Our toy brand is adding a talking robot to its range, to be made under contract and sold through toy chains and online. Please design a humanoid educational robot for children from five years, with its remote control.

1. It talks, sets quizzes on a chest keypad with ten digits and at least five command keys, and answers a hand waved in front of it.
2. On hard floors it takes visible steps with swinging arms. It also glides and turns, at 0.15 m/s or more. It must stand on an 8° slope, facing up or down, with its arms in any pose.
3. The head turns at least 40° each way. The mouth fires soft foam rings: eight or more loaded, at least one a second, none with more than 0.08 J. No ring may fit inside the 31.7 mm small-parts cylinder.
4. Children will pose the arms, and the pose must hold. Forcing an arm or the head mustn't harm the drives. Held by its body, the robot must take 40 N on either toe.
5. Size with arms down: at most 410 mm high, 240 mm wide and 150 mm deep. Remote: at most 140 x 70 x 50 mm. The whole set with cells: 1,050 g.
6. The robot runs at 7.5 V nominal from AA cells; the remote takes AA cells too. Cell covers open only with a tool, and their fasteners stay with them.
7. It must pass EN 71-1 and EN IEC 62115.
8. We expect to sell 100,000 sets a year at a middle price. Cost weighs heavily once the functions are there.
9. The maker is a contract toy factory with plastic and rubber moulding, blow moulding, die casting, presswork, turning, spraying, pad printing, welding, board assembly and final packing, and has suppliers of motors, wire parts, foam, textiles and electronics nearby.

## Design

**What has to move, and how fast**

The speed settles the legs. With 105 mm between hip and ankle and a swing of 10° each way, one step covers 2 x 105 x sin 10° = 36 mm. Two steps a second give 73 mm/s, half of what is asked. So legs that do the walking, whether balanced on one foot or shuffling on ratchet wheels, lose. I put driven wheels in the feet and let the legs follow. Pulsing the two feet in turn makes steps, running both makes a glide, and running them against each other makes a turn.

Each leg is a parallelogram. The shell is one side and an acetal link inside it, 13 mm behind its pivots, is the other, so the sole stays level and the body upright. A rocker in the pelvis joins the legs so that one goes back as the other comes forward, and a squeezed O-ring damps it. A rod runs from each leg, 15.5 mm from the hip axis, to a crank pin 10.5 mm from the shoulder axis. It turns 10° of leg into about 15° of arm, in the opposite direction.

**One gearbox, four places**

The drive wheel is 28 mm across. At 0.15 m/s it turns at 102 rpm, and a 130-size motor runs at 8,400 rpm unloaded. A worm would give the ratio in one stage, but it can't be driven backwards, and children push toys along. I take three spur stages of 10 to 36 teeth: 3.6³ = 46.7. At the rated 135 rpm the robot makes 0.2 m/s. The rated 0.03 N m gives 0.03 / 0.014 = 2.1 N a foot, or 4.3 N in all. About 1.1 kg on an 8° slope needs 1.5 N.

The same gearbox turns the neck and works the ring feed, so one set of tools makes 400,000 a year. Its two cluster gears are acetal, and the motor's pinion and the output gear nylon. The neck adds a 9 to 54 pair in a coarser module, which forgives the play of a plain plastic neck bearing.

**Hands that force things**

Gears and linkage need a way out. At the shoulder, a spring presses a rubber washer against a plate in the arm, set to slip at 0.15 N m. The arm's own weight asks about 0.075 kg x 9.81 x 0.07 m = 0.05 N m, so the clutch holds it. With the feet off the floor, the rocker's O-ring must hold the crank too, against 0.05 x 1.5 x 24.5 / 14 = 0.13 N m, or twice that with one arm forward and the other back, and its grip must still be measured. At slip the rod carries 0.15 / 0.0105 = 14 N. The elbow holds by two O-rings of 1.5 mm cord in 1.25 mm gaps. The neck gear drives through six ridges held by a spring, set for 0.25 N m. The gearbox can stall at 0.12 x 6 = 0.72 N m before losses, so this clutch guards the neck from its own motor too. Because it can slip, a cam beyond the clutch works a switch as the head passes straight ahead, and turns are timed from there.

For the toe I take the load 70 mm ahead of the ankle. 40 N gives 40 x 70 / 13 = 215 N in the link. Its I-section is 8 x 7 mm, and about 28 mm² remain beside the eyes, so the stress is 8 MPa. The steel is worse off. The 6 mm hip pin carries 255 N some 23 mm outside its frame: 255 x 23.2 / 21.2 mm³ = 280 MPa. Mild steel yields at about 250 MPa, so a pin of it would bend, and a link axle of it, at 215 x 23.2 / 21.2 = 235 MPa, would have next to nothing in hand. Both are therefore of medium-carbon steel C45, hardened and tempered, which yields at 490 MPa or more. That is 490 / 280 = 1.75 times the pin's stress, or 1.67 times with the load at the toe's very tip, 74 mm out, and adds the cost of a heat treatment.

**Rings from the mouth**

The small-parts cylinder sets the ring. At 35 mm across and 5 mm thick, a ring always has a 35 mm width lying across the cylinder, whichever way it is tilted. Nine make a 45 mm stack, which stands in a tube under a lid in the crown.

A sprung plunger could fire them, but it needs cocking and a latch, and a jam leaves it loaded. A spinning roller needs neither. Two driven rollers would throw straight, but the second motor would stand where the feed gearbox lies. So one roller is driven, the other idles, and the ring leaves spinning. The gap between them is 33.5 mm, a squeeze of 1.5 mm. A crank of 10 mm throw moves a pawl 20 mm, which carries the ring's centre 17.9 mm forward; both rollers have touched it by 16.1 mm. The parked pawl stands 0.9 mm behind the tube's bore, so the next ring can drop.

The roller is a foot wheel straight on its motor. TPE doesn't bond to acetal, so the tyre is moulded through eight holes in the web, which keep it on at 8,400 rpm.

**Standing up**

I estimate the mass centre at 180 mm. The front wheels stand 49 mm ahead of the ankle and the drive wheels 22 mm behind it. That is short at the back, so the shoe's rim dips to 0.5 mm above the floor at the heel and bears after about 1.2° of rocking. On 8° the mass centre may then lie from 24 mm ahead of the ankle to 17 mm behind it. Raised arms use up much of that, so its place with them fully forward and fully back has to be calculated.

**Shells, keys and wires**

At this volume the shells are moulded ABS, mostly with 1.6 mm walls, drafted and split so that each half leaves its tool. Torso, head and arms split front from back, and legs inner from outer. Tapping screws close them, because the works must go in sideways. The blue trims are cemented to one half only, but those at the hips and behind the shoulders must come off before the limb opens. One shoulder trim fits the left front and the right rear, and its mirror image the other two places, which saves two tools.

Seventeen separate switches with caps would do for the keypad. One silicone mat with carbon pills does the same in one piece over a plain board. Two infrared emitters and a receiver in the belt see the waving hand, each in its own tube, to keep stray light from the receiver.

Five AA cells give 7.5 V and lie across the back. Both doors have a waisted screw that can't fall out of its boss. Two wires run down each leg. Eleven pass the neck, whose bore is 10.2 mm at its narrowest.

**Putting it together**

Feet are closed first, then the legs round them. Both legs are pinned to a hip frame whose seats are reamed in line, and the arms follow. The launcher is built as a unit and shut into the head. Head, keypad and speaker go into the chest; contacts and main board go into the back. The leads have slack to be plugged in with the halves 70 mm apart, and six screws close the torso. To reach the main board, those six are undone.

**Check against the brief**

- Speech, quiz keys, hand sensing: speaker, keys and bare boards are drawn, with ten digits and seven other keys for the five asked. The boards' circuits and parts aren't in the model yet. Programs and speech are still to be written, and the sensing range is to be tested.
- Speed: met at 7.5 V, with 0.2 m/s at rated load against 0.15 m/s. Stepping and turning: to be tested.
- 8° slope: to be tested, with the arms fully back and fully forward, and for creeping, since only friction in the drives keeps the wheels from rolling.
- Head: met, 45° each way for the 40° asked.
- Rings: nine loaded for eight, met. The feed makes 1.5 strokes a second; whether such light rings drop in time is to be tested. Energy met: half a gram at 13.1 m/s, the roller's full speed on fresh cells at 8 V, would be 0.04 J against 0.08 J. Cylinder met, at 35 mm against 31.7 mm.
- Poses held, arms and head forced: to be tested, since holding and slipping both depend on friction.
- 40 N on a toe: to be tested. By the sums the hardened hip pin holds, at 280 MPa against a yield of 490 MPa. The plastic that carries the pins, in the hip frame and the ankle's bosses, must be worked out before the test.
- Size: met, 367 x 213 x 133 mm within 410 x 240 x 150 mm; remote 124 x 62 x 42 mm within 140 x 70 x 50 mm.
- Mass: missed. I estimate 1,200 g, some 150 g over. Five motors and four gearboxes are the price of separate movements. Thinner walls or fewer drives would cost strength or functions, so I ask the buyer: may the set weigh 1,200 g? That leaves my estimate no room for error, so the first complete set must be weighed before the figure is fixed.
- Supply and cell covers: met, with 5 x 1.5 = 7.5 V, two AA cells in the remote, and door screws whose 2.6 mm thread sits behind a 2.1 mm hole.
- EN 71-1 and EN IEC 62115: to be tested.
- Cost: not costed; tools, pieces and assembly must be priced at 100,000 sets a year.
- Maker: its trades and nearby suppliers cover the made pieces except the pins' hardening and the plating of pins, axles and contacts, for which suppliers must be found.

Two switches are the only position feedback, and only the drag of gears and motor holds the head. Foot travel is therefore timed, not measured, and will drift as the cells run down.

design.py (build123d, millimetres) builds the pieces and their assembly, and ends with product, the parts list, where each made piece names the folder of its shop programs. Its other words: bodies: what moves as one, the first standing still; joins: how the copies of a body hold; joints: a tree, each at 0 in the pose drawn; stops: copies that meet at the end of a range; loops: pins that close a linkage; couples: gears, screws, belts and cables; followers: pushed along until they touch; rolls: how it runs on the floor; springs: their two ends; cables: drawn only; order: each copy with the way it comes from, and how far; show: about six seconds of the product at work; along: threaded on before the wire is fixed; beside: lies by the product; yearly: how many are made in a year; spec: the ratings, loads, sizes and flows of such a product; drives: what moves each axis. Part 1 of 4:

FILE: design.py
"""It faces -y; +x is its left."""

import math
from bisect import bisect
from functools import cache
from itertools import accumulate

from build123d import *


def pairs(spots):
    return [(s * u, v) for u, v in spots for s in (1, -1)]


# ---------------------------------------------------------------- mouldings and fastenings
WALL, DRAFT, BOND = 1.6, 1.0, 0.05  # shell, degrees, play of a cemented joint
PILOT, CLEAR, BOSS, WELL, TUBE, SEAT, SPIGOT = 2.1, 2.9, 5.4, 5.4, 8.0, 2.0, 1.2  # for 2.6 tapping screws
PITCH, EYELET = 0.9, BOSS + 0.3  # their pitch, and a hole that runs on a boss
PEG_D, PEG_L = 2.4, 1.4  # pegs that locate the cemented trims; each is listed as u, v and the level of the shell under it

# ---------------------------------------------------------------- axes and pose
ANKLE_Z, HIP_Z, SHOULDER_Z, NECK_Z, EAR_Z = 48, 153, 234, 263, 313
FOOT_X, LEG_SPLIT, LINK_Y, STRIDE = 47, 45, 13, 10  # the inner link runs LINK_Y behind the leg's pivots; STRIDE in degrees each way
ELBOW_DROP, ELBOW_X, ELBOW_BEND, NECK_TURN = 47, 83, 56, 45
RAISED = {1: 14, -1: 54}  # degrees forward, left and right arm

# ---------------------------------------------------------------- gearbox, used in both feet, the neck and the disc feed
MODULE, PINION_T, WHEEL_T, SHIFT, BACKLASH = 0.5, 10, 36, 0.35, 0.16  # backlash in modules
NECK_MODULE, NECK_PINION_T, NECK_T, NECK_SHIFT = 0.8, 9, 54, 0.45  # coarse, for the play of the neck's bearing
CENTRES, STAGE = MODULE * (PINION_T + WHEEL_T) / 2, WHEEL_T / PINION_T  # three stages: 46.7 to 1
MOTOR_X, CASE_R, CASE_H, CASE_T = 3 * CENTRES, 11, 8.6, 1.5
CASE = [(-CASE_R, -CASE_R, 10.5), (MOTOR_X + 11.5, -CASE_R, 3), (MOTOR_X + 11.5, CASE_R, 3), (15, CASE_R, 0), (14, 16, 2.8), (7.5, 16, 2.8), (6.5, CASE_R, 0), (-CASE_R, CASE_R, 10.5)]
CASE_SCREWS = [(10.7, 12.8), (41, -6)]
LUGS, LUG_Y, LUG_Z = (-14.5, 49.5), -4, 3.2
CLUSTERS = [(2 * CENTRES, 0.3), (CENTRES, 3.0)]  # place and height of the two cluster gears
OUTPUT_Z, OUTPUT_HUB = 5.65, 3.4  # the output gear, and how far its hub reaches below it
FACE_W, PINION_W, AXLE_D, GEAR_PIN_D, GEAR_PIN_Z = 2.2, 3.0, 2.0, 1.5, -2.7
MOTOR_D, MOTOR_FLATS, MOTOR_L = 20, 15, 25  # 130-size can
MOTOR_TAGS = [(x, MOTOR_FLATS / 2 + 1.5, 2 - MOTOR_L) for x in (3.5, -3.5)]
AXLE_L, ROLLER_AXLE_L, NECK_SPINDLE_L, FEED_SPINDLE_L, IDLER_PIN_L, LID_PIN_L = 40, 31, 30, 20.5, 8, 27

# ---------------------------------------------------------------- foot: rows are y, half width, top, fullness
FOOT = [(-73, 26, 30, 2.9), (-35, 26.5, 33, 3.2), (-10, 26.5, 34.5, 4), (15, 26.5, 35.5, 4.8), (45, 26, 35.5, 4.8)]
SOLE_Z, SOLE_T, SHOE_T = 1.5, 1.5, 1.5
SHOE_LINE = [(-85, 24, 0), (-52, 26.5, 20), (-34, 30, 3), (-19, 17.5, 12), (12, 16.5, 30), (34, 26, 10), (55, 27, 0)]
SKID_Y, SKID_Z, SKID_RAMP = 42, 0.5, 3  # the shoe's rim dips at the heel, and bears as soon as the robot rocks back
SHOE_RIM = [(70, SKID_Z), (SKID_Y, SKID_Z), (SKID_Y - SKID_RAMP, SOLE_Z), (-100, SOLE_Z)]
BUMPER = [(-85, -5, 0), (-48, -5, 0), (-50, 21, 8), (-85, 18, 0)]
INSTEP, INSTEP_Z, INSTEP_T, CHEEK = (18.5, -32.5, 26), 40, 2, (3.8, 6.4)
TOE_SCREW, TOE_LUG, TOE_SEAT = (-64, 9), 6.6, 9
WHEEL_D, WHEEL_W, WHEEL_X, DRIVE_Y, CASE_X, SADDLE_T = 28, 4.4, 15.9, 22, -5.5, 2.4
WHEEL_WEB, TYRE_BORE, TYRE_KEYS = (25, 1.6), 18.4, (8, 10.5, 1.6)  # the web's diameter and thickness; count, radius and size of the holes that key the tyre
ROLLER_D, ROLLER_X, ROLLER_Y = 13, 11, -49  # free wheels
SOLE_SCREWS, SOLE_SEAT = [(7, 35), (13, -34)], 20.5
FOOT_WIRE, PLUG_HOLE = (8, -12), 8  # a two-way JST PH plug, 7.3 across its corners, passes

# ---------------------------------------------------------------- leg: rows are z, half depth, inner x, outer x, fullness
THIGH = [(94, 21, 27.5, 63.5, 3), (108, 21, 27, 63, 3), (125, 21, 26, 62, 3), (145, 21, 24.5, 60.5, 3), (172.5, 20, 24, 59, 3)]
BOOT = [(17, 42, 18.5, 75.5, 3.8), (32, 41.5, 19, 75, 3.8), (45, 38, 20.5, 73.5, 3.6), (60, 30.5, 23, 70, 3.3), (76, 25, 24.5, 67.5, 3.1), (92, 23.5, 25, 66.5, 3), (112, 23.5, 24.5, 65.5, 3)]
KNEE_LINE, CUFF = [(-40, 109), (40, 96), (40, 130), (-40, 130)], 3
HEM_LINE = [(-55, 54), (-2, 21, 14), (55, 51), (55, 0), (-55, 0)]
SHIN_PANEL = [(30, 36), (60, 36), (65, 53, 12), (63, 68, 9), (56, 77, 9), (57, 97, 6), (LEG_SPLIT, 97.6), (33, 97, 6), (34, 77, 9), (29, 68, 9), (27.5, 53, 12)]
THIGH_PANEL = [(-16, 95), (16, 95), (16, 137, 7), (-16, 137, 7)]
HIP_TRIM = [(20, 142), (20, 120), (29, 120, 2), (40, 134, 3), (48, 137, 8), (53, 148, 3), (66, 152), (66, 178), (50, 178), (29, 143, 2)]
ANKLE_RING = (52, 19.5, 10.5)  # height, outer and inner radius
HIP_PEGS, ANKLE_PEGS = [(LEG_SPLIT, z, 21) for z in (140, 151)], [(y, ANKLE_RING[0], 71) for y in (15, -15)]
LEG_POSTS = [(-14, 112, 51), (-18, 60, 58), (3, 133, 51)]  # y, z and the level at which the halves' bosses meet
ROD_PIN, ROD_X, ROD_T = (-15, 4), 19.9, 2.8  # from the hip axis
ROCKER_UP, ROCKER_REACH, BALL_D, LEG_WIRE = 14, 24.5, 6, (-9.6, -4.5)
HIP_PIN_D, HIP_PIN_L, HIP_HEAD, PIN_D = 6, 57, 8.5, 4  # the hip pins butt in the middle of the frame
LINK_W, LINK_T, LINK_WALL, LINK_AXLE_D, LINK_AXLE_L = 8, 7, 1.6, 6, 47
FOOT_PIN_L, FRAME_X, ROCKER_T = 24, 23.8, 3.2
DRAG_RING, DRAG_GAP, ROCKER_TOP = (6.5, 1.5), 1.25, HIP_Z + ROCKER_UP + ROCKER_T / 2  # squeezed O-rings damp the stride and hold the elbows
FRAME_SCREWS, FRAME_Y = [(9, 143), (9, 161.5)], LINK_Y + 1.2

# ---------------------------------------------------------------- torso: rows are z, half width, front y, back y, fullness
CHEST = [(169, 34, -29, 27, 2.6), (181, 41, -38, 32, 2.6), (191, 45, -42.5, 34, 2.7), (203, 48.5, -45, 35, 2.7), (217, 50, -45.5, 35, 2.7), (232, 49.5, -45, 35, 2.7), (257, 47, -42.5, 34.5, 2.7)]
PELVIS = [(123, 44, -28, 27, 2.7), (158, 52, -33, 31, 2.7), (168, 54.5, -34, 32, 2.6), (175, 54, -33, 31, 2.5), (181, 46, -30, 28, 2.5), (187, 35, -25, 23, 2.5)]
GROIN, HIP_SOCKET = [(60, 179), (26, 139, 30), (9, 118), (90, 100)], 46.4
COLLAR_R, COLLAR_Z, BARREL_R, BARREL_X = 32.5, NECK_Z - 0.4, 30, 55
TORSO_POSTS = [(x, z, joint) for u, z, joint in ((41, 249, 13), (39, 199, 17), (8.5, 133, 10)) for x in (u, -u)]
KEY_D, KEY_PAD_Z, KEY_BOARD_Y, BOARD_T = 9.4, 211.5, -33, 1.6
ROUND_KEYS = [(0, 239), (0, 228.7), (0, KEY_PAD_Z), *pairs([(12.8, 236.5), (23.8, 228.7), (12, 225.8), (23, 217.3)])]
LONG_KEY = [(18.5, 209, 1.5), (24, 206, 1.5), (17.5, 195, 2.5), (12, 198, 2.5)]
PETALS = (45, 135, 225, 315)
KEY_PILLS = [*ROUND_KEYS, *[(10 * math.cos(math.radians(a)), KEY_PAD_Z + 10 * math.sin(math.radians(a))) for a in PETALS], *pairs([(18, 202)])]
BEZEL = [(0, 244.8), (16, 242.6), (27, 235), (31.3, 222), (30, 208), (22, 196), (11, 193.6), (0, 194.4)]
LIGHT_ARC = [(0, 251.5), (13, 250.3), (26, 246), (34.5, 238), (38.5, 227.5), (40.3, 221.5), (43.3, 217.5), (42.5, 213), (38.5, 211.5), (34.3, 215.5), (32.6, 226), (28, 236.3), (17, 243.6), (0, 245.8)]
ARC_LAMPS = [(0, 248.5), (36.8, 216.5), (-36.8, 216.5)]
ARC_PEGS = [(x, 229, 37) for x in (34.7, -34.7)]
KEY_BOARD = [(25, 196, 3), (34, 203, 3), (36.5, 212, 3), (36.5, 222, 3), (27.5, 233, 2), (27, 243, 3), (13, 249.6, 3)]
KEY_SOCKET, SENSOR_SOCKET, BROW_SOCKETS = 214, 159, [(0, 322), *pairs([(7.5, 340)])]  # on the backs of the small boards
WEB_W, WEB_T, MAT_T = 1.1, 0.5, 1.4  # each key hangs on a web
PILL_D, PILL_T, KEY_TRAVEL = 4, 0.5, 0.7  # a carbon pill under each key bridges its pads
MAT_PEGS = pairs([(6.3, 232.5), (6, 196.8)])
KEY_SCREWS, GRILLE = pairs([(22.5, 239.5), (29.5, 207.5)]), [(3.6 * k, 190.3 - 0.25 * k * k) for k in range(-3, 4)]
BUCKLE = [(138, 38, -28), (150, 40, -34), (163, 41, -37.5), (172, 41, -39), (180, 41, -39.5), (190, 41, -43)]
BELT = [(0, 187.5, 40), (15, 184, 30), (24, 176, 1.5), (22.5, 162, 25), (11, 146.5, 25), (0, 141, 6)]
BELT_KEY, BELT_PILL = [(0, 163, 8), (13, 165.5, 2), (3.5, 151, 3)], (0, 158.5)
VISOR = [(0, 186.2, 40), (14.4, 182.8, 30), (22, 176.3, 0.6), (13, 172.4, 30), (0, 171, 50)]  # the sunk field round the sensor holes
SENSOR_HOLES, SENSOR_Y, SENSOR_SCREWS = [(6.5 * k, 178) for k in (-1, 0, 1)], -29, pairs([(14, 171.5)])
SENSOR_BOARD, BELT_Y, LENS_OFF = [(8, 183.4, 3), (19, 176, 2), (18, 164, 5), (6, 148.5, 3)], -25, 0.8  # a receiver's lens lies LENS_OFF from the middle of its body
SPEAKER_D, SPEAKER_Z, SPEAKER_Y, SPEAKER_EAR, SPEAKER_SEAT = 36, 184, BELT_Y + 0.1, 24, 2.4
DUCT = (12.2, 187, 192.5)  # half width, foot and top of the speaker's port, which a hood on the belt leads to the grille
MAIN_BOARD, MAIN_Y, MAIN_SCREWS = (33, 176, 218), 12, pairs([(24, 181), (15.5, 213)])
PLUGS = {"left": (14, 180.5), "right": (-14, 180.5), "belt": (0, 180.5), "battery": (-28.3, 189), "speaker": (29, 189), "centre": (-29, 205), "launch": (-29, 213), "keys": (28, 201), "neck": (29, 213), "brow": (-5.5, 213.5), "feed": (6.6, 213.5)}  # on the main board
SWITCH_Z, SWITCH_Y, SWITCH_EARS, SWITCH_TRAVEL, KNOB_L = 152, 28, 7.5, 3, 11
WIRE_D, CORE_D, SUPPLY_D = 1, 0.8, 1.7  # over the insulation: AWG 26 and 28 for JST PH and ZH contacts, AWG 22 for JST VH

# ---------------------------------------------------------------- detector switch, at the neck and at the feeder: its plunger points along x
DETECTOR, PLUNGER_OUT, PLUNGER_TRAVEL, PLUNGER_MAKES = (7, 6, 4), 3, 2.5, 1
DETECTOR_EAR, DETECTOR_PEG, DETECTOR_TAGS, EAR_T = (-3.5, -5.7), (-3.5, 0), [(-10, y, 2) for y in (1.5, -1.5)], 1.5

# ---------------------------------------------------------------- battery bays for IEC LR6 (AA) cells
CELL_D, CELL_L, CELL_PITCH, BAY_L, CELL_UP = 14.3, 50.3, 15.2, 27.25, 7.3  # BAY_L: half the length; CELL_UP: axis above the floor
BAY_Z, BAY_FLOOR, BACK_Y, DOOR_T, DOOR_SCREW = 212, 19.2, 36.6, 1.6, 168
DOOR_SLIDE, DOOR_BOSS, DOOR_SCREW_L, DOOR_THREAD_L = 2.1, (4.6, 3.2), 14, 5.5  # a door's screw is waisted: its thread stays behind the boss, whose hole is smaller
PLATE_HALF, PLATE_UP = 6.2, 6.2  # a contact plate's edges, from its cell's axis
TAB_W, TAB_L, TAB_FLOOR = 2.4, 3.4, 1  # each plate's tab passes the bay's floor, and is soldered or folded over behind it
STRIP, TONGUE_W, TONGUE_ROOT, TONGUE_L, TONGUE_R, TONGUE_BEND = 0.3, 3.6, 3, 3, 1, 14  # a cell's plus bears on a tongue, its minus on a conical spring
TONGUE_H = STRIP + TONGUE_R * (1 - math.cos(math.radians(TONGUE_BEND))) + TONGUE_L * math.sin(math.radians(TONGUE_BEND))
PLATE_U = BAY_L - 0.02
CELL_SPRING_L = 2 * PLATE_U - STRIP - CELL_L - TONGUE_H

# ---------------------------------------------------------------- arm, hanging from the shoulder axis
SHOULDER = [(55, -29.2, 29.2, 29.2, 2), (66, -30.5, 28, 27.5, 2.1), (76, -34, 25, 25.5, 2.3), (97.5, -42, 13, 21.5, 2.5)]  # x, bottom, top, half depth, fullness
ARM_X, ARM_FLOOR, ARM_BLEND = BARREL_X + 0.8, -27, 3.5
SHOULDER_TRIM = [(58.5, -10, 1), (72, -3.5, 1.5), (73.5, 12, 30), (73.5, 40), (58.5, 40)]
SHOULDER_PEGS, FIST_PINS = [(65.5, -2, 27.5), (65.5, 7.5, 26.2)], pairs([(10, -106)])
FOREARM = [(-125, 86, 102, 8, 2.2), (-108, 79, 103.5, 13, 2.3), (-90, 71, 104.5, 17.5, 2.5), (-70, 67, 106, 19.5, 2.6), (-54, 65.5, 106.5, 20, 2.6), (-30, 66, 105, 18.5, 2.6)]  # z, inner x, outer x, half depth, fullness
WRIST_LINE = [(55, -81), (85, -81, 3), (92.5, -99, 10), (92.5, -135), (55, -135)]
FIST = [(-121.5, 19, 67.5, 90, 2.7), (-108, 20.5, 66.5, 91, 2.7), (-99, 19.5, 66.5, 89.5, 2.6), (-81.4, 16, 67.5, 85, 2.5)]  # z, half depth, inner x, outer x, fullness
FIST_SPLIT, FINGERS, FINGER_Z = 78.5, [(13.5, 12), (4.5, 13.2)], -112  # fingers: y and radius, in pairs
GUARD = [(72, -50.5, 1), (95, -50.5, 8), (103, -55, 1), (99.5, -65, 2), (100, -89, 2), (102, -94, 2), (100.5, -107, 10), (96.5, -121, 1), (90, -121), (75.5, -85)]
TONGUE_HALF, TRUNNION_D, NECK_HALF = 8, DRAG_RING[0], 10.8
ARM_POSTS, FOREARM_POSTS = [(70, 16, 8), (69.5, -17, 9)], [(78, -67, 6), (96, -71, 4)]
CRANK_PIN, JOURNAL_D, STUB_D, HUB_X, HUB_T, SHAFT_END = (10, -3.2), 10, 6, 58.6, 2.4, 74
FRICTION_WASHER, ARM_SPRING = (22, 7, 1), (8.6, 1, SHAFT_END - HUB_X - HUB_T - 3.6)  # outside, inside or wire, and length
ROD_L = math.dist((ROD_PIN[0], HIP_Z + ROD_PIN[1]), (CRANK_PIN[0], SHOULDER_Z + CRANK_PIN[1]))

# ---------------------------------------------------------------- head
HEAD_PROFILE = [(32.5, NECK_Z), (47.5, 277), (55, 290), (58.5, 311), (56.5, 326), (49, 342.5), (33, 356.3), (0, 364)]  # radius, z
EAR_X, EAR_R, EAR_CONE, EAR_BLEND = 61.5, 25, [(34, 43), (28.4, 62)], 2.2
EAR_LIGHT = [(44.5, 355), (56.5, 355), (56.5, 312, 60), (56, 297.5, 1.6), (52.2, 297.5, 1.6), (49.6, 322, 60), (48.2, 338, 20)]
EYE = [(13.5, 313), (12, 321), (13, 331), (17.5, 337.5), (24, 340), (30.5, 337.5), (34.7, 329.5), (35, 319.5), (30.5, 312.5), (21, 310.3)]
IRIS, IRIS_Z, IRIS_TURN, EYE_DEPTH = (8.4, 9.4), 326, 23.6, 0.5
MOUTH = [(0, 305.6, 400), (30.5, 304.5, 0.8), (27.5, 292, 30), (17, 282, 30), (0, 279, 30)]
CROWN = [(0, -49.5), (13, -46), (24, -37), (32, -21.5), (35.5, -4), (36.5, 10), (33.5, 21.5), (21, 33), (0, 42)]
CROWN_T, CROWN_WINDOW = 2.2, [(0, -47, 10), (10.5, -42.8, 20), (24, -28.5, 0.8), (21.5, -26.5, 0.8), (9, -36.3, 20), (0, -38.6, 10)]
LID, LID_SEAT, LID_T = [(0, -35), (10, -32.8), (19.5, -24.5), (24.5, -9), (24, 8), (17, 24), (0, 30.5)], 1.15, 1.7
HINGE, LID_OPEN, KNUCKLE, HINGE_RING = (34.5, 360.2), 113, 8.75, (2, 1)  # an O-ring on each side of the knuckle holds the lid
HEAD_POSTS = [(x, z, joint) for u, z, joint in ((27.5, 346, 20), (24, 275, 22)) for x in (u, -u)]
LAMP_X, LAMP_Y, LAMP_SCREW_Z, LAMP_Z, BROW_Y, BROW_SCREWS = 50, -20, 309, 320, -33, pairs([(8.5, 331)])
BROW_LENS, BROW_LAMP_X, CROWN_TAB_X = 350.5, 6, 27  # the remote's receiver looks level through the crown's window, a lamp on each side of it
SPIGOT_D, NECK_TUBE, NECK_GEAR_Z, NECK_FOOT, NECK_STOP, STOP_D = 21, (18, 13.6), 256.3, 248.3, 24, 6
NECK_SPRING = (22, 1.4, NECK_GEAR_Z - NECK_FOOT)
NECK_CAM, NECK_CAM_TIP, NECK_LEDGE = (12.7, 14.5, 23), 13.8, NECK_GEAR_Z + 5.8  # the cam's low and high radius and its ramp's angle; the plunger's tip when the head looks ahead
NECK_SHAFT = (-17.5, -math.sqrt((NECK_MODULE * (NECK_T + NECK_PINION_T) / 2) ** 2 - 17.5**2))
NECK_MESH, CLICKS = math.degrees(math.atan2(NECK_SHAFT[1], NECK_SHAFT[0])), 6

# ---------------------------------------------------------------- launcher
DISC_D, DISC_HOLE, DISC_T, DISCS, SQUEEZE = 35, 12, 5, 9, 1.5
DECK_Z, DECK_T, DECK_R, COVER_Z, COVER_T = 294, 1.6, 51.4, 299.8, 1.5
NIP_Y, FEED_SHAFT, THROW, FEED_GUIDES = -22, (-31.3, 12), 10, [(-11, -19), (-11, 12)]
LAUNCH_AT, IDLER_AT = ((DISC_D - SQUEEZE + WHEEL_D) / 2, NIP_Y), (-(DISC_D - SQUEEZE + ROLLER_D) / 2, NIP_Y)
PAWL, HOME_PRESS = (DISC_D / 2 + 2.1, DISC_D / 2 + 0.4 + 2 * THROW), 1.6  # drawn back, clear of the magazine's bore: its front and rear, and how far it presses the home switch
DECK_SCREWS, DECK_WIRES = [(21.5, -42), (-21.3, -43), (27, 12), (-12, 28)], (22, 32)

# ---------------------------------------------------------------- remote, lying on its back
REMOTE = [(24, -61, 22), (33.5, 63, 31), (-33.5, 63, 31), (-24, -61, 22)]
REMOTE_SPLIT, REMOTE_H, REMOTE_WALL, DIAL_Y, DIAL_R, REMOTE_BAY_Y = 18.4, 27.5, 1.8, 32, 28.5, -19
REMOTE_KEYS = [(x * s, y, a, b) for x, y, a, b in ((20.3, 12, 6.6, 6.4), (19.2, -2.5, 6.9, 5.8), (17.7, -16.5, 6.9, 5.8), (15.8, -30.5, 6.6, 5.4)) for s in (1, -1)] + [(0, -4.5, 8.3, 6.2), (0, -19, 8.3, 6.2), (0, -33, 6.8, 5.4), (0, -49, 14, 6.6)]
REMOTE_SCREWS, REMOTE_LAMP, REMOTE_DOOR_SCREW, STICK_ARM = pairs([(18.5, 46), (19.8, -41)]), (-11.5, 48), 13.5, 11.5
DIAL_PEGS, STICK_PIVOT = [(x, DIAL_Y, REMOTE_H) for x in (22, -22)], (2.4, 0.4)  # the pivot's diameter and its gap to the board
STICK_FLANGE = REMOTE_H - REMOTE_WALL - 1.3
REMOTE_AT = Location((-190, -95, 0), (0, 0, 5))

# ---------------------------------------------------------------- feature helpers

PLAN, FRONT, SIDE = Plane.XY, Plane.XZ, Plane.YZ  # sketch planes: (x, y) up, (x, z) forward, (y, z) to the robot's left


def cut(*tools):
    add(list(tools), mode=Mode.SUBTRACT)


def keep(tool):
    add(tool, mode=Mode.INTERSECT)


def put(*solids):
    add(list(solids))


def both(half):
    """A symmetric outline from its right half."""
    return [*half, *[(-p[0], *p[1:]) for p in reversed(half) if p[0]]]


def rect(u0, u1, v0, v1, r=0):
    return [(u0, v0, r), (u1, v0, r), (u1, v1, r), (u0, v1, r)]


def polar(r, angle, at=(0, 0)):
    return at[0] + r * math.cos(math.radians(angle)), at[1] + r * math.sin(math.radians(angle))


def outline(points, grow=0.0, smooth=False):
    """A closed wire round corners (u, v, radius), or a smooth one through points, moved outward by grow."""
    spots = [Vector(p[0], p[1]) for p in points]
    rings = list(zip(spots[-1:] + spots[:-1], spots, spots[1:] + spots[:1]))
    sense = math.copysign(1, sum(a.cross(b).Z for a, b, _ in rings))
    corners = []
    for (a, b, c), p in zip(rings, points):
        come, go = (b - a).normalized(), (c - b).normalized()
        turn = math.atan2(come.cross(go).Z, come.dot(go))
        out = Vector((come + go).Y, -(come + go).X).normalized() * sense
        if smooth:
            corners.append(b + out * grow)
            continue
        tip, r, lean = b + out * (grow / math.cos(turn / 2)), p[2] if len(p) > 2 else 0, math.tan(abs(turn) / 2)
        if r:
            convex = math.copysign(1, turn) * sense
            r = max(min(r, 0.49 * min((b - a).length, (c - b).length) / lean) + convex * grow, 0.1)
            corners.append((tip - come * r * lean, tip - out * convex * r * (1 / math.cos(turn / 2) - 1), tip + go * r * lean))
        else:
            corners.append((tip,))
    if smooth:
        return Wire([Edge.make_spline(corners, periodic=True)])
    edges = []
    for here, there in zip(corners, corners[1:] + corners[:1]):
        if len(here) > 1:
            edges.append(Edge.make_three_point_arc(*here))
        edges.append(Edge.make_line(here[-1], there[0]))
    return Wire(edges)


def slab(plane, points, root, tip, draft=DRAFT, grow=0.0, smooth=False):
    """A rib, pad or pocket: the outline as given at the level tip, wider by its draft toward root."""
    end = plane.offset(tip) * outline(points, grow, smooth)
    if not draft:
        return Solid.extrude(Face(end), plane.z_dir * (root - tip))
    return Solid.make_loft([plane.offset(root) * outline(points, grow + abs(tip - root) * math.tan(math.radians(draft)), smooth), end], ruled=True)


def peg(plane, at, d, root, tip, draft=DRAFT):
    """A boss or hole: d across at the level tip, wider by its draft toward root."""
    base = Plane(plane.from_local_coords((*at, root)), (plane.x_dir * 3 + plane.y_dir * 2).normalized(), plane.z_dir * math.copysign(1, tip - root))
    if not draft:
        return Solid.make_cylinder(d / 2, abs(tip - root), base)
    return Solid.make_cone(d / 2 + abs(tip - root) * math.tan(math.radians(draft)), d / 2, abs(tip - root), base)


def bore(plane, at, d, mouth, floor):
    """A cored hole, d across at half its depth, with a lead-in at the level mouth."""
    way, lean = math.copysign(1, floor - mouth), abs(floor - mouth) / 2 * math.tan(math.radians(0.55))
    return turned(plane, at, [(0, mouth - way), (d / 2 + lean + 0.3, mouth - way), (d / 2 + lean + 0.3, mouth), (d / 2 + lean, mouth + way * 0.3), (d / 2 - lean, floor), (0, floor)])


def oval(x, y, a, b):
    return [(x + a * math.cos(k * math.pi / 6), y + b * math.sin(k * math.pi / 6)) for k in range(12)]


def turned(plane, at, profile, seam=37):
    """The profile (radius, level, corner radius) revolved about the plane's normal through at."""
    centre = plane.from_local_coords((*at, 0))
    spoke = plane.from_local_coords((*polar(1, seam, at), 0)) - centre
    return Solid.revolve(Face(Plane(centre, spoke, spoke.cross(plane.z_dir)) * outline(profile)), 360, Axis(centre, plane.z_dir))


def box(x0, x1, y0, y1, z0, z1):
    return Solid.make_box(abs(x1 - x0), abs(y1 - y0), abs(z1 - z0), Plane((min(x0, x1), min(y0, y1), min(z0, z1))))


def hollow(room, *ribs):
    """Takes the room out of a shell, and leaves its ribs and bosses standing."""
    cut(room.cut(*ribs) if ribs else room)


def posts(plane, spots, parting, way, male, draft=0.8):
    """Screw posts between two half shells; the screws point along way. Gives what stands in the room, what stands past the parting, and the holes."""
    stands, past, holes = [], [], []
    for u, v, joint in spots:
        d, tip, back = (BOSS, joint, way) if male else (TUBE, joint + way * SPIGOT, -way)
        stands.append(peg(plane, (u, v), d, tip + back * 120, tip, draft))
        if (parting - tip) * back > 0:
            past.append(peg(plane, (u, v), d, parting + back * 0.5, tip, draft))
        if male:
            holes.append(bore(plane, (u, v), PILOT, joint, joint + way * 8))
        else:
            holes += [peg(plane, (u, v), WELL, joint - way * 120, joint - way * SEAT, 0.6), peg(plane, (u, v), CLEAR, joint - way * 3, joint + way, 0), peg(plane, (u, v), BOSS + 0.2, joint + way * 2, joint)]
    return stands, past, holes


def pegs(plane, spots, play=0.0, d=PEG_D):
    """The pegs under a trim; with play, their holes through the shell."""
    return [peg(plane, (u, v), d + 2 * play, level + 5, level - PEG_L - 15 * play) for u, v, level in spots]


def screwed(plane, at, seat, way):
    """The place of a screw whose head bears at the level seat and whose tip points along way."""
    return Location(Plane(plane.from_local_coords((*at, seat)), z_dir=plane.z_dir * -way))


def teeth(count, shift, phase=0.0, module=MODULE):
    """A spur gear's outline, 20 degrees pressure angle, with a tooth at phase."""
    pitch, pressure = module * count / 2, math.radians(20)
    base, root, tip = pitch * math.cos(pressure), pitch + module * (shift - 1.25), pitch + module * min(1 + shift, 1.2)
    involute = lambda r: math.tan(math.acos(base / r)) - math.acos(base / r)
    half = lambda r: math.degrees(module * (math.pi / 2 + 2 * shift * math.tan(pressure) - BACKLASH / 2) / (2 * pitch) + involute(pitch) - involute(max(r, base)))
    low, edges = max(base, root), []
    for k in range(count):
        middle = phase + 360 * k / count
        for s in (-1, 1):
            edges.append(Edge.make_three_point_arc(*[polar(r, middle + s * half(r)) for r in (low, (low + tip) / 2, tip)]))
            if low > root:
                edges.append(Edge.make_line(polar(root, middle + s * half(low)), polar(low, middle + s * half(low))))
        edges.append(Edge.make_line(polar(tip, middle - half(tip)), polar(tip, middle + half(tip))))
        edges.append(Edge.make_line(polar(root, middle + half(low)), polar(root, middle + 360 / count - half(low))))
    return Face(Wire(edges))


def handed(part, hand):
    """The left piece (1), or its mirror image for the right (-1)."""
    if hand > 0:
        return part
    with BuildPart() as right:
        add(part)
        mirror(about=Plane.YZ, mode=Mode.REPLACE)
    return right.part


# ---------------------------------------------------------------- sculpted bodies


def section(x, y0, y1, z0, z1, n, mid, slope, side):
    """The outline across X at x: y0 to y1 wide at height mid, z0 to z1 high. n: 2 an ellipse, 3 full. Both halves lean in from mid by slope, the draft."""
    y, half, edges = (y0 + y1) / 2, (y1 - y0) / 2, []
    for high in (z1 - mid, z0 - mid)[side < 0 : 2 - (side > 0)]:
        lean = min(slope * abs(high), 0.6 * half)
        turns = [k * math.pi / 200 for k in range(201)]
        rise = [abs(math.sin(t)) ** (2 / n) if 0 < k < 200 else 0 for k, t in enumerate(turns)]
        fine = [(y + (half - lean * r) * math.copysign(abs(math.cos(t)) ** (2 / n), math.cos(t)), mid + high * r) for t, r in zip(turns, rise)]
        run = [0, *accumulate(math.dist(a, b) for a, b in zip(fine, fine[1:]))]
        spots = [(bisect(run, s := run[-1] * k / 12) - 1, s) for k in range(1, 12)]
        points = [fine[0], *([a + (b - a) * (s - run[i]) / (run[i + 1] - run[i]) for a, b in zip(fine[i], fine[i + 1])] for i, s in spots), fine[-1]]
        ways = [Vector(0, -lean, way * high).normalized() * (run[-1] / 12) for way in (1, -1)]
        edges.append(Edge.make_spline([Vector(x, *p) for p in points], ways, parameters=list(range(13)), scale=False))
    return Wire([edges[0], Edge.make_line((x, y0, mid), (x, y1, mid))] if side else edges)


def domed(rows, tip, depth, blunt):
    """The rows with the end at x = tip closed over depth by a dome, which keeps more of its height as blunt goes from 1 toward 0."""
    cap = []
    for f in (0.12, 0.2, 0.3, 0.4, 0.5, 0.6, 0.7, 0.8, 0.87, 0.93, 0.97, 0.99, 1):
        x = tip + depth * (1 - math.sqrt(1 - f * f))
        k = min(max(bisect([r[0] for r in rows], x), 1), len(rows) - 1)
        _, y0, y1, z0, z1, n, mid = (a + (b - a) * (x - rows[k - 1][0]) / (rows[k][0] - rows[k - 1][0]) for a, b in zip(rows[k - 1], rows[k]))
        y = (y0 + y1) / 2
        cap.append((x, y + (y0 - y) * f, y + (y1 - y) * f, mid + (z0 - mid) * f**blunt, mid + (z1 - mid) * f**blunt, n, mid))
    return sorted(cap + [tuple(r) for r in rows if (r[0] - tip) / depth > 1.05])


def even(rows, count):
    """Rows at even steps, on curves that pass through the given ones and never overshoot them."""
    steps = [math.hypot(b[0] - a[0], max(abs(v - u) for u, v in zip(a[1:5], b[1:5]))) for a, b in zip(rows, rows[1:])]
    rates = [[(v - u) / h for u, v in zip(a, b)] for a, b, h in zip(rows, rows[1:], steps)]
    slopes = [rates[0], *([2 * p * q / (p + q) if p * q > 0 else 0 for p, q in zip(a, b)] for a, b in zip(rates, rates[1:])), rates[-1]]
    out = []
    for i in range(count):
        s, k = i * sum(steps) / (count - 1), 0
        while k < len(steps) - 1 and s > steps[k]:
            s, k = s - steps[k], k + 1
        t, h = s / steps[k], steps[k]
        out.append([(1 + 2 * t) * (1 - t) ** 2 * a + t * (1 - t) ** 2 * h * p + t * t * (3 - 2 * t) * b + t * t * (t - 1) * h * q for a, b, p, q in zip(rows[k], rows[k + 1], slopes[k], slopes[k + 1])])
    return out


def body(rows, at, wall=0.0, side=0, mid=0.0, start=None, end=None, rake=0.0):
    """A smooth solid along the plane's X through rows (x, y0, y1, z0, z1, n), parted at z = mid. start, end: (depth, blunt) domes that end.
    wall: the room inside that wall (a larger body, if negative), which runs past an open end. side: 1 or -1 gives only that half; its room reaches 1 past the parting.
    rake: degrees by which both ends lean in, for draft."""
    rows = even([(*r, mid) for r in rows], 40)
    slope = lambda k, i: (rows[min(k + 1, 39)][i] - rows[max(k - 1, 0)][i]) / (rows[min(k + 1, 39)][0] - rows[max(k - 1, 0)][0])
    rows = [(r[0], *(r[i] + wall * math.hypot(1, slope(k, i)) * (1 if i % 2 else -1) for i in range(1, 5)), *r[5:]) for k, r in enumerate(rows)]
    for k, way, how in ((0, 1, start), (-1, -1, end)):
        if how:
            rows = domed(rows, rows[k][0] + way * wall, way * (how[0] - wall), how[1])
        else:
            rows[k] = (rows[k][0] - way * 0.2 * max(wall, 0), *rows[k][1:])
    rows = [(*r[:6], mid - side * (wall > 0)) for r in even(rows, 22)]
    near = [(rows[max(k - 1, 0)], rows[min(k + 1, len(rows) - 1)]) for k in range(len(rows))]
    steep = [min(math.hypot(1, max(abs(b[1] - a[1]), abs(b[2] - a[2])) / (b[0] - a[0])), 4) for a, b in near]
    lean = lambda x: rake * (1 - 2 * (x - rows[0][0]) / (rows[-1][0] - rows[0][0]))
    return Solid.make_loft([at * section(*r, math.tan(math.radians(1.5)) * s, side).rotate(Axis((r[0], 0, mid), (0, 1, 0)), lean(r[0])) for r, s in zip(rows, steep)])


UPRIGHT = Plane((0, 0, 0), (0, 0, 1), (0, 1, 0))  # rows: z, x from, x to, y from, y to
UPRIGHT_SIDE = Plane((0, 0, 0), (0, 0, 1), (1, 0, 0))  # rows: z, -y from, -y to, x from, x to
ACROSS = Plane((0, 0, 0), (1, 0, 0), (0, -1, 0))  # rows: x, z from, z to, -y from, -y to
LENGTHWISE = Plane((0, 0, 0), (0, 1, 0), (0, 0, 1))  # rows: y, -x from, -x to, z from, z to


@cache
def skull(wall=0.0):
    """The ball of the head, or the room inside that wall."""
    line = Edge.make_spline([Vector(r, 0, z) for r, z in HEAD_PROFILE], [Vector(0.82, 0, 0.57), Vector(-1, 0, 0)], scale=False)
    spots = [line @ (k / 16) + (line % (k / 16)).cross(Vector(0, 1, 0)) * wall for k in range(17)]
    foot = spots[0] + (line % 0) * ((HEAD_PROFILE[0][1] + wall - spots[0].Z) / (line % 0).Z)
    crown, floor = Vector(0, 0, spots[-1].Z), Vector(0, 0, foot.Z)
    side = Edge.make_spline([foot, *spots[1:-1], crown], [line % 0, Vector(-1, 0, 0)], scale=False)
    return Solid.revolve(Face(Wire([side, Edge.make_line(crown, floor), Edge.make_line(floor, foot)])).rotate(Axis.Z, 3), 360, Axis.Z)


@cache
def chest(wall=0.0, side=0):
    return body([(z, -a, a, f, b, n) for z, a, f, b, n in CHEST], UPRIGHT, wall, side, end=(13, 1))


@cache
def pelvis(wall=0.0, side=0):
    return body([(z, -a, a, f, b, n) for z, a, f, b, n in PELVIS], UPRIGHT, wall, side, start=(20, 1))


@cache
def buckle(wall=0.0):
    return body([(z, -a, a, f, 20, 2.2) for z, a, f in BUCKLE], UPRIGHT, wall, -1)


@cache
def thigh(wall=0.0, side=0):
    return body([(z, -b, b, i, o, n) for z, b, i, o, n in THIGH], UPRIGHT_SIDE, wall, side, LEG_SPLIT, end=(20, 0.55))


@cache
def boot(wall=0.0, side=0):
    return body([(z, -b, b, i, o, n) for z, b, i, o, n in BOOT], UPRIGHT_SIDE, wall, side, LEG_SPLIT)


@cache
def last(wall=0.0):
    """The foot's form, toe to heel."""
    return body([(y, -a, a, -20, top, n) for y, a, top, n in FOOT], LENGTHWISE, wall, 1, SOLE_Z - 3, start=(25, 0.5), end=(14, 0.45), rake=2.5)


@cache
def pauldron(wall=0.0, side=0):
    return body([(x, lo, hi, -b, b, n) for x, lo, hi, b, n in SHOULDER], ACROSS, wall, -side, end=(14, 0.8))


@cache
def gauntlet(wall=0.0, side=0):
    return body([(z, i, o, -b, b, n) for z, i, o, b, n in FOREARM], UPRIGHT, wall, side, start=(22, 1), end=(16, 0.8))


@cache
def knuckles(wall=0.0, side=0):
    return body([(z, -b, b, i, o, n) for z, b, i, o, n in FIST], UPRIGHT_SIDE, wall, side, FIST_SPLIT, start=(11, 0.8), end=(10, 0.8))


# ---------------------------------------------------------------- gearbox: output shaft on z, motor below the case


def case_walls(grow, root, tip):
    return slab(PLAN, CASE, root, tip, grow=grow)


def make_gear_case():
    with BuildPart() as case:
        put(case_walls(-0.15, CASE_H, -CASE_T))
        stands = [peg(PLAN, at, d, -1, CASE_H + 1) for at, d in zip(CASE_SCREWS, (5.6, 4.4))]
        stands += [peg(PLAN, (CENTRES, 0), 3.4, -1, CLUSTERS[1][1] - 0.15), peg(PLAN, (0, 0), 4.4, -1, OUTPUT_Z - OUTPUT_HUB - 0.15, 0.6), peg(PLAN, (2 * CENTRES, 0), 4, -1, 0.15)]
        hollow(case_walls(-1.35, CASE_H + 0.5, 0), *stands)
        cradle = rect(MOTOR_X - 11.2, MOTOR_X + 11.2, -8.7, 8.7, 6)
        put(slab(PLAN, cradle, -CASE_T, -13.5, 0.6), *[slab(PLAN, rect(x - 3.5, x + 3.5, LUG_Y, LUG_Y + SEAT), CASE_H, -0.6, 0.6) for x in LUGS])
        put(*[slab(PLAN, rect(x - 0.5, x + 0.5, LUG_Y, LUG_Y + SEAT), CASE_H, -0.6, 0.6) for x in (LUGS[0] + 3.9, LUGS[1] - 3.6)])
        put(*[peg(PLAN, (x, 0), 4, -1, GEAR_PIN_Z - 1) for x, _ in CLUSTERS])
        cut(can_seat((MOTOR_X, 0), -14, -CASE_T))
        cut(peg(PLAN, (MOTOR_X, 0), 6.2, -2, 1, 0), peg(PLAN, (0, 0), AXLE_D + 0.14, 6, -2, 0.55))
        cut(*[peg(PLAN, (x, 0), GEAR_PIN_D + 0.02, 4, GEAR_PIN_Z, 0.55) for x, _ in CLUSTERS], *[bore(PLAN, at, 1.8, CASE_H, 0) for at in CASE_SCREWS])
        cut(*[peg(FRONT, (x, LUG_Z), CLEAR, 6, 0, 0) for x in LUGS])
    return case.part


def can_seat(at, mouth, floor):
    """The pocket that takes a 130-size motor can and keys it by its flats; a bead of hot-melt keeps it in."""
    return peg(PLAN, at, MOTOR_D + 0.1, mouth, floor, 0.55) & slab(PLAN, rect(at[0] - 12, at[0] + 12, at[1] - MOTOR_FLATS / 2, at[1] + MOTOR_FLATS / 2), mouth, floor, 0.55, 0.05)


def make_gear_lid():
    with BuildPart() as lid:
        put(case_walls(-0.03, CASE_H, CASE_H + CASE_T))
        put(*[peg(PLAN, (x, 0), 3.4, CASE_H, z + FACE_W + PINION_W + 0.15) for x, z in CLUSTERS])
        put(*[peg(PLAN, (MOTOR_X + dx, y), 2.4, CASE_H, CASE_H - 1.5, 5) for dx, y in ((7.9, 7.4), (-2, -8.2))])  # locating pegs
        cut(peg(PLAN, (0, 0), AXLE_D + 0.2, 0, 12, 0), *[peg(PLAN, at, 2.4, 0, 12, 0) for at in CASE_SCREWS])
        cut(*[peg(PLAN, (x, 0), GEAR_PIN_D + 0.05, 0, CASE_H + 0.6, 0) for x, _ in CLUSTERS])
    return lid.part


def pressed_pinion(profile, hub=0):
    with BuildPart() as pinion:
        extrude(profile, 4)
        if hub:
            put(peg(PLAN, (0, 0), 5, 0.5, -hub))
        cut(turned(PLAN, (0, 0), [(0, -hub), (1.15, -hub), (AXLE_D / 2 - 0.02, 0.3 - hub), (AXLE_D / 2 - 0.02, 4), (0, 4)]))
    return pinion.part


def make_pinion():
    return pressed_pinion(teeth(PINION_T, SHIFT, 180 / PINION_T))


def make_neck_pinion():
    return pressed_pinion(teeth(NECK_PINION_T, NECK_SHIFT, 0, NECK_MODULE), OUTPUT_HUB)


def make_cluster_gear():
    with BuildPart() as gear:
        extrude(teeth(WHEEL_T, -SHIFT), FACE_W)
        extrude(teeth(PINION_T, SHIFT, 180 / PINION_T), FACE_W + PINION_W)
        Hole((GEAR_PIN_D + 0.15) / 2)
    return gear.part


def make_output_gear():
    with BuildPart() as gear:
        extrude(teeth(WHEEL_T, -SHIFT), FACE_W)
        put(peg(PLAN, (0, 0), 5, 1, FACE_W + 0.5), peg(PLAN, (0, 0), 3.8, 0.5, -OUTPUT_HUB, 0.6))
        Hole(AXLE_D / 2 - 0.02)
    return gear.part


def make_motor():
    with BuildPart() as can:
        with BuildSketch():
            Circle(MOTOR_D / 2)
            Rectangle(MOTOR_D, MOTOR_FLATS, mode=Mode.INTERSECT)
        extrude(amount=-MOTOR_L)
        put(peg(PLAN, (0, 0), 10, -MOTOR_L, -MOTOR_L - 2, 0), peg(PLAN, (0, 0), 6, 0, 1.6, 0))
        put(*[box(x - 0.9, x + 0.9, MOTOR_FLATS / 2 - 0.5, y, z - 0.15, z + 0.15) for x, y, z in MOTOR_TAGS])
        cut(peg(PLAN, (0, 0), AXLE_D + 0.06, 2, -MOTOR_L, 0), peg(PLAN, (0, 0), 13, -2, -20, 0))
    return can.part


def make_suppressor():
    """A ceramic disc capacitor that lies on the motor's flat, its leads soldered to the two tags."""
    (x, y, z), _ = MOTOR_TAGS
    level = y - 0.4
    with BuildPart() as capacitor:
        put(turned(FRONT, (0, z + 5.4), [(0, 1 - level), (2.4, 1 - level, 0.9), (2.4, -1 - level, 0.9), (0, -1 - level)]))
        for s in (1, -1):
            with BuildLine() as lead:
                FilletPolyline((s * 1.2, level, z + 5), (s * 1.2, level, z + 2.4), (s * x, level, z + 1.4), (s * x, level, z + 0.15), radius=0.6)
            with BuildSketch(Plane(lead.line @ 0, z_dir=lead.line % 0)):
                Circle(0.25)
            sweep(path=lead.line)
    return capacitor.part


def make_armature():
    with BuildPart() as rotor:
        put(peg(PLAN, (0, 0), AXLE_D, -MOTOR_L + 0.2, 9.5, 0), peg(PLAN, (0, 0), 12.4, -2.2, -19.8, 0))
    return rotor.part


def make_dowel(d, length):
    """A pin or shaft. Those that the shop makes are knurled where they grip."""
    with BuildPart() as pin:
        Cylinder(d / 2, length, align=(Align.CENTER, Align.CENTER, Align.MIN))
        chamfer(pin.edges().filter_by(GeomType.CIRCLE), d / 10)
    return pin.part


def make_screw(d, length, flange=0.0):
    """A pan-head tapping screw with a cross recess; flange: the diameter of its washer head."""
    head, high = 1.9 * d, 0.83 * d
    brim = [(flange / 2, 0), (flange / 2, 0.6), (head / 2, 0.6)] if flange else [(head / 2, 0)]
    with BuildPart() as screw:
        put(turned(PLAN, (0, 0), [(0, -length), (0.1 * d, -length), (d / 2, 0.8 * d - length), (d / 2, 0), *brim, (head / 2, high, 0.34 * d), (0, high)]))
        cut(box(-0.5 * d, 0.5 * d, -0.25, 0.25, high / 2, high), box(-0.25, 0.25, -0.5 * d, 0.5 * d, high / 2, high))
    return screw.part


def make_spring(outer, wire, length):
    with BuildPart() as coil:
        with BuildSketch():
            Circle(outer / 2)
            Circle(outer / 2 - wire, mode=Mode.SUBTRACT)
        extrude(amount=length)
    return coil.part


# ---------------------------------------------------------------- foot: origin on the floor under the ankle


def instep(wall=0.0):
    """The block that rises from the foot into the boot."""
    half, front, back = INSTEP
    return slab(PLAN, rect(-half, half, front, back, 12), 24, INSTEP_Z - wall, 6, -wall)


def toe_screw_holes(hand):
    return [peg(SIDE, TOE_SCREW, WELL + 0.2, -40 * hand, -TOE_SEAT * hand, 0.6), peg(SIDE, TOE_SCREW, CLEAR, -11 * hand, -5 * hand, 0)]


def saddle():
    """A rib that comes down from the cover and bears on the drive axle, beside the wheel that is far from the gearbox."""
    x, z, r = WHEEL_X - 0.7, WHEEL_D / 2, AXLE_D / 2 + 0.05
    slot = both([(r + 0.9, z - 3), (r, z - 1.2), (r, z + r, r)])
    return slab(PLAN, rect(x - SADDLE_T, x, DRIVE_Y - 3.2, DRIVE_Y + 3.2), 45, z - 2.2, 0.6).cut(slab(SIDE, [(DRIVE_Y + p[0], *p[1:]) for p in slot], 0, WHEEL_X, 0))


def make_foot_cover(hand):
    with BuildPart() as cover:
        put(last(), instep(), last(-SHOE_T) & slab(SIDE, BUMPER, -40, 40, 0))
        for s in (1, -1):  # cheeks for the ankle pin and the link pin
            put(slab(PLAN, rect(s * CHEEK[0], s * CHEEK[1], -5, LINK_Y + 5), INSTEP_Z - 1, ANKLE_Z + 5, 0.6) & slab(SIDE, rect(-5.5, LINK_Y + 5.5, 30, ANKLE_Z + 4.5, 5), -9, 9, 0))
        stands = [peg(PLAN, at, BOSS, 50, SOLE_SEAT, 0.6) for at in SOLE_SCREWS]
        stands.append(slab(PLAN, rect(-12 * hand, -(TOE_LUG + 0.4) * hand, -75, TOE_SCREW[0] + 4.5), 40, 4.5, 0.6))
        stands += [slab(PLAN, rect(s * 5.2, s * 6.6, ROLLER_Y - 4, ROLLER_Y + 4), 40, ROLLER_D / 2 + AXLE_D / 2 + 0.1, 0.6) for s in (1, -1)]
        hollow(last(WALL).fuse(instep(INSTEP_T)), *stands, saddle())
        cut(box(-40, 40, -90, 60, -10, SOLE_Z), *toe_screw_holes(hand), peg(PLAN, FOOT_WIRE, PLUG_HOLE, 30, 45, 0))
        cut(*[bore(PLAN, at, PILOT, SOLE_SEAT, SOLE_SEAT + 7.5) for at in SOLE_SCREWS], *[peg(SIDE, (y, ANKLE_Z), PIN_D - 0.04, -9, 9, 0) for y in (0, LINK_Y)])
    return cover.part


def make_shoe():
    with BuildPart() as shoe:
        put(last(-SHOE_T))
        keep(slab(SIDE, [*SHOE_LINE, *SHOE_RIM], -40, 40, 0))
        cut(slab(SIDE, BUMPER, -40, 40, 0, 0.15))
        cut(last(-BOND))
    return shoe.part


def make_sole():
    top, lug_z = SOLE_Z + SOLE_T, WHEEL_D / 2 + LUG_Y
    mounts = [(CASE_X - LUG_Z, DRIVE_Y - x) for x in LUGS]
    with BuildPart() as sole:
        put(last(WALL + 0.2) & box(-40, 40, -90, 60, SOLE_Z, top))
        put(*[peg(PLAN, at, TUBE, top - 0.5, SOLE_SEAT) for at in SOLE_SCREWS], *[peg(PLAN, at, BOSS, top - 0.5, lug_z - 0.1) for at in mounts])
        put(slab(PLAN, rect(-TOE_LUG, TOE_LUG, TOE_SCREW[0] - 2.4, TOE_SCREW[0] + 2.4), top - 0.5, TOE_SCREW[1] + 2.8))
        put(*[slab(PLAN, rect(s * 8.4, s * (ROLLER_X - 0.4), ROLLER_Y - 4, ROLLER_Y + 4), top - 0.5, ROLLER_D / 2 + 2) for s in (1, -1)])
        cut(slab(SIDE, rect(ROLLER_Y - 1.1, ROLLER_Y + 1.1, ROLLER_D / 2 - 1.1, 12, 1), -12, 12, 0))
        for s in (1, -1):
            cut(slab(PLAN, rect(s * (WHEEL_X - 0.6), s * (WHEEL_X + WHEEL_W + 0.6), DRIVE_Y - 10, DRIVE_Y + 10, 1), 0, 4, 0))
            cut(slab(PLAN, rect(s * (ROLLER_X - 0.2), s * (ROLLER_X + WHEEL_W + 0.6), ROLLER_Y - 6.5, ROLLER_Y + 6.5, 1), 0, 4, 0))
        cut(*[peg(PLAN, at, WELL, 0, SOLE_SEAT - SEAT) for at in SOLE_SCREWS], *[peg(PLAN, at, CLEAR, 0, 30, 0) for at in SOLE_SCREWS])
        cut(*[bore(PLAN, at, PILOT, lug_z - 0.1, top - 0.3) for at in mounts], *[bore(SIDE, TOE_SCREW, PILOT, s * TOE_LUG, s * 0.5) for s in (1, -1)])
        cut(slab(PLAN, rect(CASE_X - CASE_H - CASE_T - 0.2, CASE_X + CASE_T + 0.3, DRIVE_Y - MOTOR_X - 12, DRIVE_Y + 6, 1), top + 1, top - 0.3, 0))
    return sole.part


def make_free_wheel():
    """A web wheel on a hub that presses onto its axle."""
    d, rim, hub, web = ROLLER_D, 1.4, 2.6, WHEEL_W - 1.6
    with BuildPart() as disc:
        put(turned(PLAN, (0, 0), [(AXLE_D / 2 - 0.02, 0), (d / 2, 0), (d / 2 - 0.05, WHEEL_W, 0.4), (d / 2 - rim, WHEEL_W), (d / 2 - rim - 0.1, WHEEL_W - web, 0.4), (hub + 0.1, WHEEL_W - web, 0.4), (hub, WHEEL_W), (1.2, WHEEL_W), (AXLE_D / 2 - 0.02, WHEEL_W - 0.3)]))
    return disc.part

def make_drive_wheel():
    """A hub that presses onto its axle, and a pierced web that the tyre is moulded through."""
    (d, web), (count, r, hole), hub, seat = WHEEL_WEB, TYRE_KEYS, 2.6, AXLE_D / 2 - 0.02
    low, high = (WHEEL_W - web) / 2, (WHEEL_W + web) / 2
    with BuildPart() as disc:
        put(turned(PLAN, (0, 0), [(1.2, 0), (hub, 0), (hub + 0.05, low, 0.4), (d / 2, low), (d / 2, high), (hub + 0.05, high, 0.4), (hub, WHEEL_W), (1.2, WHEEL_W), (seat, WHEEL_W - 0.3), (seat, 0.3)]))
        with PolarLocations(r, count):
            Hole(hole / 2)
    return disc.part


def make_tyre():
    """It wraps the web's rim, and its two cheeks are one through the holes, so that it can neither lift off at the launcher's 8400 rpm nor walk sideways."""
    with BuildPart() as tyre:
        put(turned(PLAN, (0, 0), [(TYRE_BORE / 2 + 0.1, 0), (WHEEL_D / 2, 0, 0.6), (WHEEL_D / 2, WHEEL_W, 0.6), (TYRE_BORE / 2 + 0.1, WHEEL_W), (TYRE_BORE / 2, WHEEL_W / 2)]))
        cut(make_drive_wheel())
    return tyre.part


# ---------------------------------------------------------------- leg: drawn as the left one, in the robot's frame


def across(points, side, grow=0.0):
    """A cutter of this side view through one half of the leg, opening away from the parting."""
    return slab(SIDE, points, LEG_SPLIT + side * 40, LEG_SPLIT - side * 2, grow=grow)


def leg_room(wall, side):
    return thigh(wall, side).fuse(boot(wall, side).cut(across(KNEE_LINE, side, wall)))


def from_hip(y, z):
    return y, HIP_Z + z


def leg_gaps(grow=0.0):
    """Holes on the parting for the pegs of the front and the rear hip trim."""
    front = pegs(FRONT, HIP_PEGS, 0.1 + grow)
    return [*front, *[hole.mirror(FRONT) for hole in front]]


@cache
def left_leg(side):
    """The outer (1) or inner (-1) half of thigh and boot."""
    cheek, wall_x = FOOT_X + side * (CHEEK[1] + 0.45), LEG_SPLIT + side * 60
    stands, past, holes = posts(SIDE, LEG_POSTS, LEG_SPLIT, 1, side > 0)
    stands += [peg(SIDE, (0, ANKLE_Z), PIN_D + 3.4, wall_x, cheek, 0.6), peg(SIDE, (0, HIP_Z), HIP_PIN_D + 3.6, wall_x, LEG_SPLIT + side * 0.3, 0.6)]
    stands += [slab(SIDE, rect(-0.6, 0.6, ANKLE_Z, ANKLE_Z + 13), wall_x, cheek + side * 0.6, 0.6)]  # a gusset on the ankle's boss
    stands += [slab(SIDE, rect(LINK_Y - 4.5, LINK_Y + 4.5, HIP_Z - 11.8, HIP_Z - 10.4), wall_x, FOOT_X + side * (LINK_T / 2 + 0.3), 0.6)]  # the link runs between these ribs
    cuff = slab(SIDE, [(y, z - CUFF) for y, z in KNEE_LINE], LEG_SPLIT - side * 2, LEG_SPLIT + side * 30)
    with BuildPart() as leg:
        put(boot(0, side).fuse(boot(-0.6, side) & cuff).cut(across(KNEE_LINE, side)), thigh(0, side))
        put(boot(-0.7, side) & slab(FRONT, SHIN_PANEL, 5, 60, 0))
        if side > 0:
            put(thigh(-0.7, side) & slab(SIDE, THIGH_PANEL, LEG_SPLIT + 3, 70))
            stands += [peg(SIDE, (0, HIP_Z), HIP_HEAD + 4, wall_x, HIP_PIN_L - 2.2, 0.6)]
            holes += [peg(SIDE, (0, HIP_Z), HIP_HEAD + 0.7, 70, HIP_PIN_L - 0.2), *pegs(SIDE, ANKLE_PEGS, 0.1)]
        else:  # socket for the rocker's ball, pin for the arm rod, stop slot and wire hole
            z, r = HIP_Z + ROCKER_UP, BALL_D / 2
            socket = rect(-r - 0.02, r + 0.02, z - r - 0.2, z + r + 0.3, 1)
            put(slab(SIDE, rect(-r - 2.2, r + 2.2, z - r - 1.7, z + r + 1.7, 2.5), LEG_SPLIT - 2, 22.6, 0.6), peg(SIDE, from_hip(*ROD_PIN), 7, 32, ROD_X + ROD_T + 0.3, 0.6), peg(SIDE, from_hip(*ROD_PIN), BOSS, 24, ROD_X - 0.3, 0.6))
            swing = LINK_Y * math.sin(math.radians(STRIDE)) + LINK_AXLE_D / 2
            holes += [slab(SIDE, socket, 20, 34, 0.55), bore(SIDE, from_hip(*ROD_PIN), PILOT, ROD_X - 0.3, 28.5), peg(SIDE, from_hip(*LEG_WIRE), PLUG_HOLE, 20, 32)]
            holes += [slab(SIDE, rect(LINK_Y - LINK_AXLE_D / 2 - 0.6, LINK_Y + LINK_AXLE_D / 2 + 0.4, HIP_Z - swing, HIP_Z + swing, 2.4), 20, 35, 0.55)]
        hollow(leg_room(WALL, side), *stands)
        if past:
            put(*past)
        cut(across(HEM_LINE, side), *holes, *leg_gaps(), peg(SIDE, (0, HIP_Z), HIP_PIN_D + 0.15, LEG_SPLIT, LEG_SPLIT + side * 22, 0.55), bore(SIDE, (0, ANKLE_Z), PIN_D + 0.15, cheek, FOOT_X + side * 23))
    return leg.part


def make_leg(side, hand):
    return handed(left_leg(side), hand)


@cache
def left_hip_trim():
    with BuildPart() as trim:
        put(thigh(-1.25) & slab(FRONT, HIP_TRIM, BOND, 40))
        hollow(thigh(-BOND), *pegs(FRONT, HIP_PEGS))
    return trim.part


def make_hip_trim(hand):
    return handed(left_hip_trim(), hand)


def make_ankle_ring():
    z, outer, inner = ANKLE_RING
    lean = Plane((71.3, 0, z), (0, 1, 0), (1, 0, 0.21))
    with BuildPart() as ring:
        put(turned(lean, (0, 0), [(inner - 2, -5), (outer + 3, -5), (outer - 0.5, 2.6, 3), (inner + 0.5, 3.2, 2)]))
        hollow(boot(-BOND, 1), *pegs(SIDE, ANKLE_PEGS))
    return ring.part


def bar(length, bore, eye, width, thick):
    """A flat link along y with an eye at each end."""
    with BuildPart() as link:
        put(slab(PLAN, rect(-width / 2, width / 2, 0, length), 0, thick), *[peg(PLAN, (0, y), eye, 0, thick) for y in (0, length)])
        cut(*[turned(PLAN, (0, y), [(0, 0), (bore / 2, 0), (bore / 2, thick - 0.3), (bore / 2 + 0.3, thick), (0, thick)]) for y in (0, length)])
    return link.part


def make_leg_link():
    """An I-beam along y. Its lower eye runs on the foot pin; the link axle is pressed into the upper one."""
    length, half = HIP_Z - ANKLE_Z, LINK_T / 2
    eyes = [((0, 0), PIN_D + 0.2), ((0, length), LINK_AXLE_D - 0.05)]
    with BuildPart() as link:
        for s in (1, -1):
            put(slab(PLAN, rect(-LINK_W / 2, LINK_W / 2, 0, length), 0, s * half), *[peg(PLAN, at, d + 4, 0, s * half) for at, d in eyes])
        for s in (1, -1):
            cut(slab(PLAN, rect(LINK_WALL - LINK_W / 2, LINK_W / 2 - LINK_WALL, 4.3, length - 5.2, 2), s * (half + 1), s * LINK_WALL / 2))
        cut(*[turned(PLAN, at, [(0, -half), (d / 2 + 0.4, -half), (d / 2, 0.4 - half), (d / 2, half - 0.4), (d / 2 + 0.4, half), (0, half)]) for at, d in eyes])
    return link.part


def make_hip_pin():
    with BuildPart() as pin:
        put(turned(PLAN, (0, 0), [(0, -HIP_PIN_L), (HIP_PIN_D / 2 - 0.4, -HIP_PIN_L), (HIP_PIN_D / 2, 0.6 - HIP_PIN_L), (HIP_PIN_D / 2, 0), (HIP_HEAD / 2, 0), (HIP_HEAD / 2, 1.5, 0.4), (0, 1.5)]))
    return pin.part


FRAME_SEATS = [((0, HIP_Z), HIP_PIN_D - 0.05), ((LINK_Y, HIP_Z), LINK_AXLE_D + 0.1)]  # the hip pins are pressed in, and their knurls add to this interference; the link axles turn
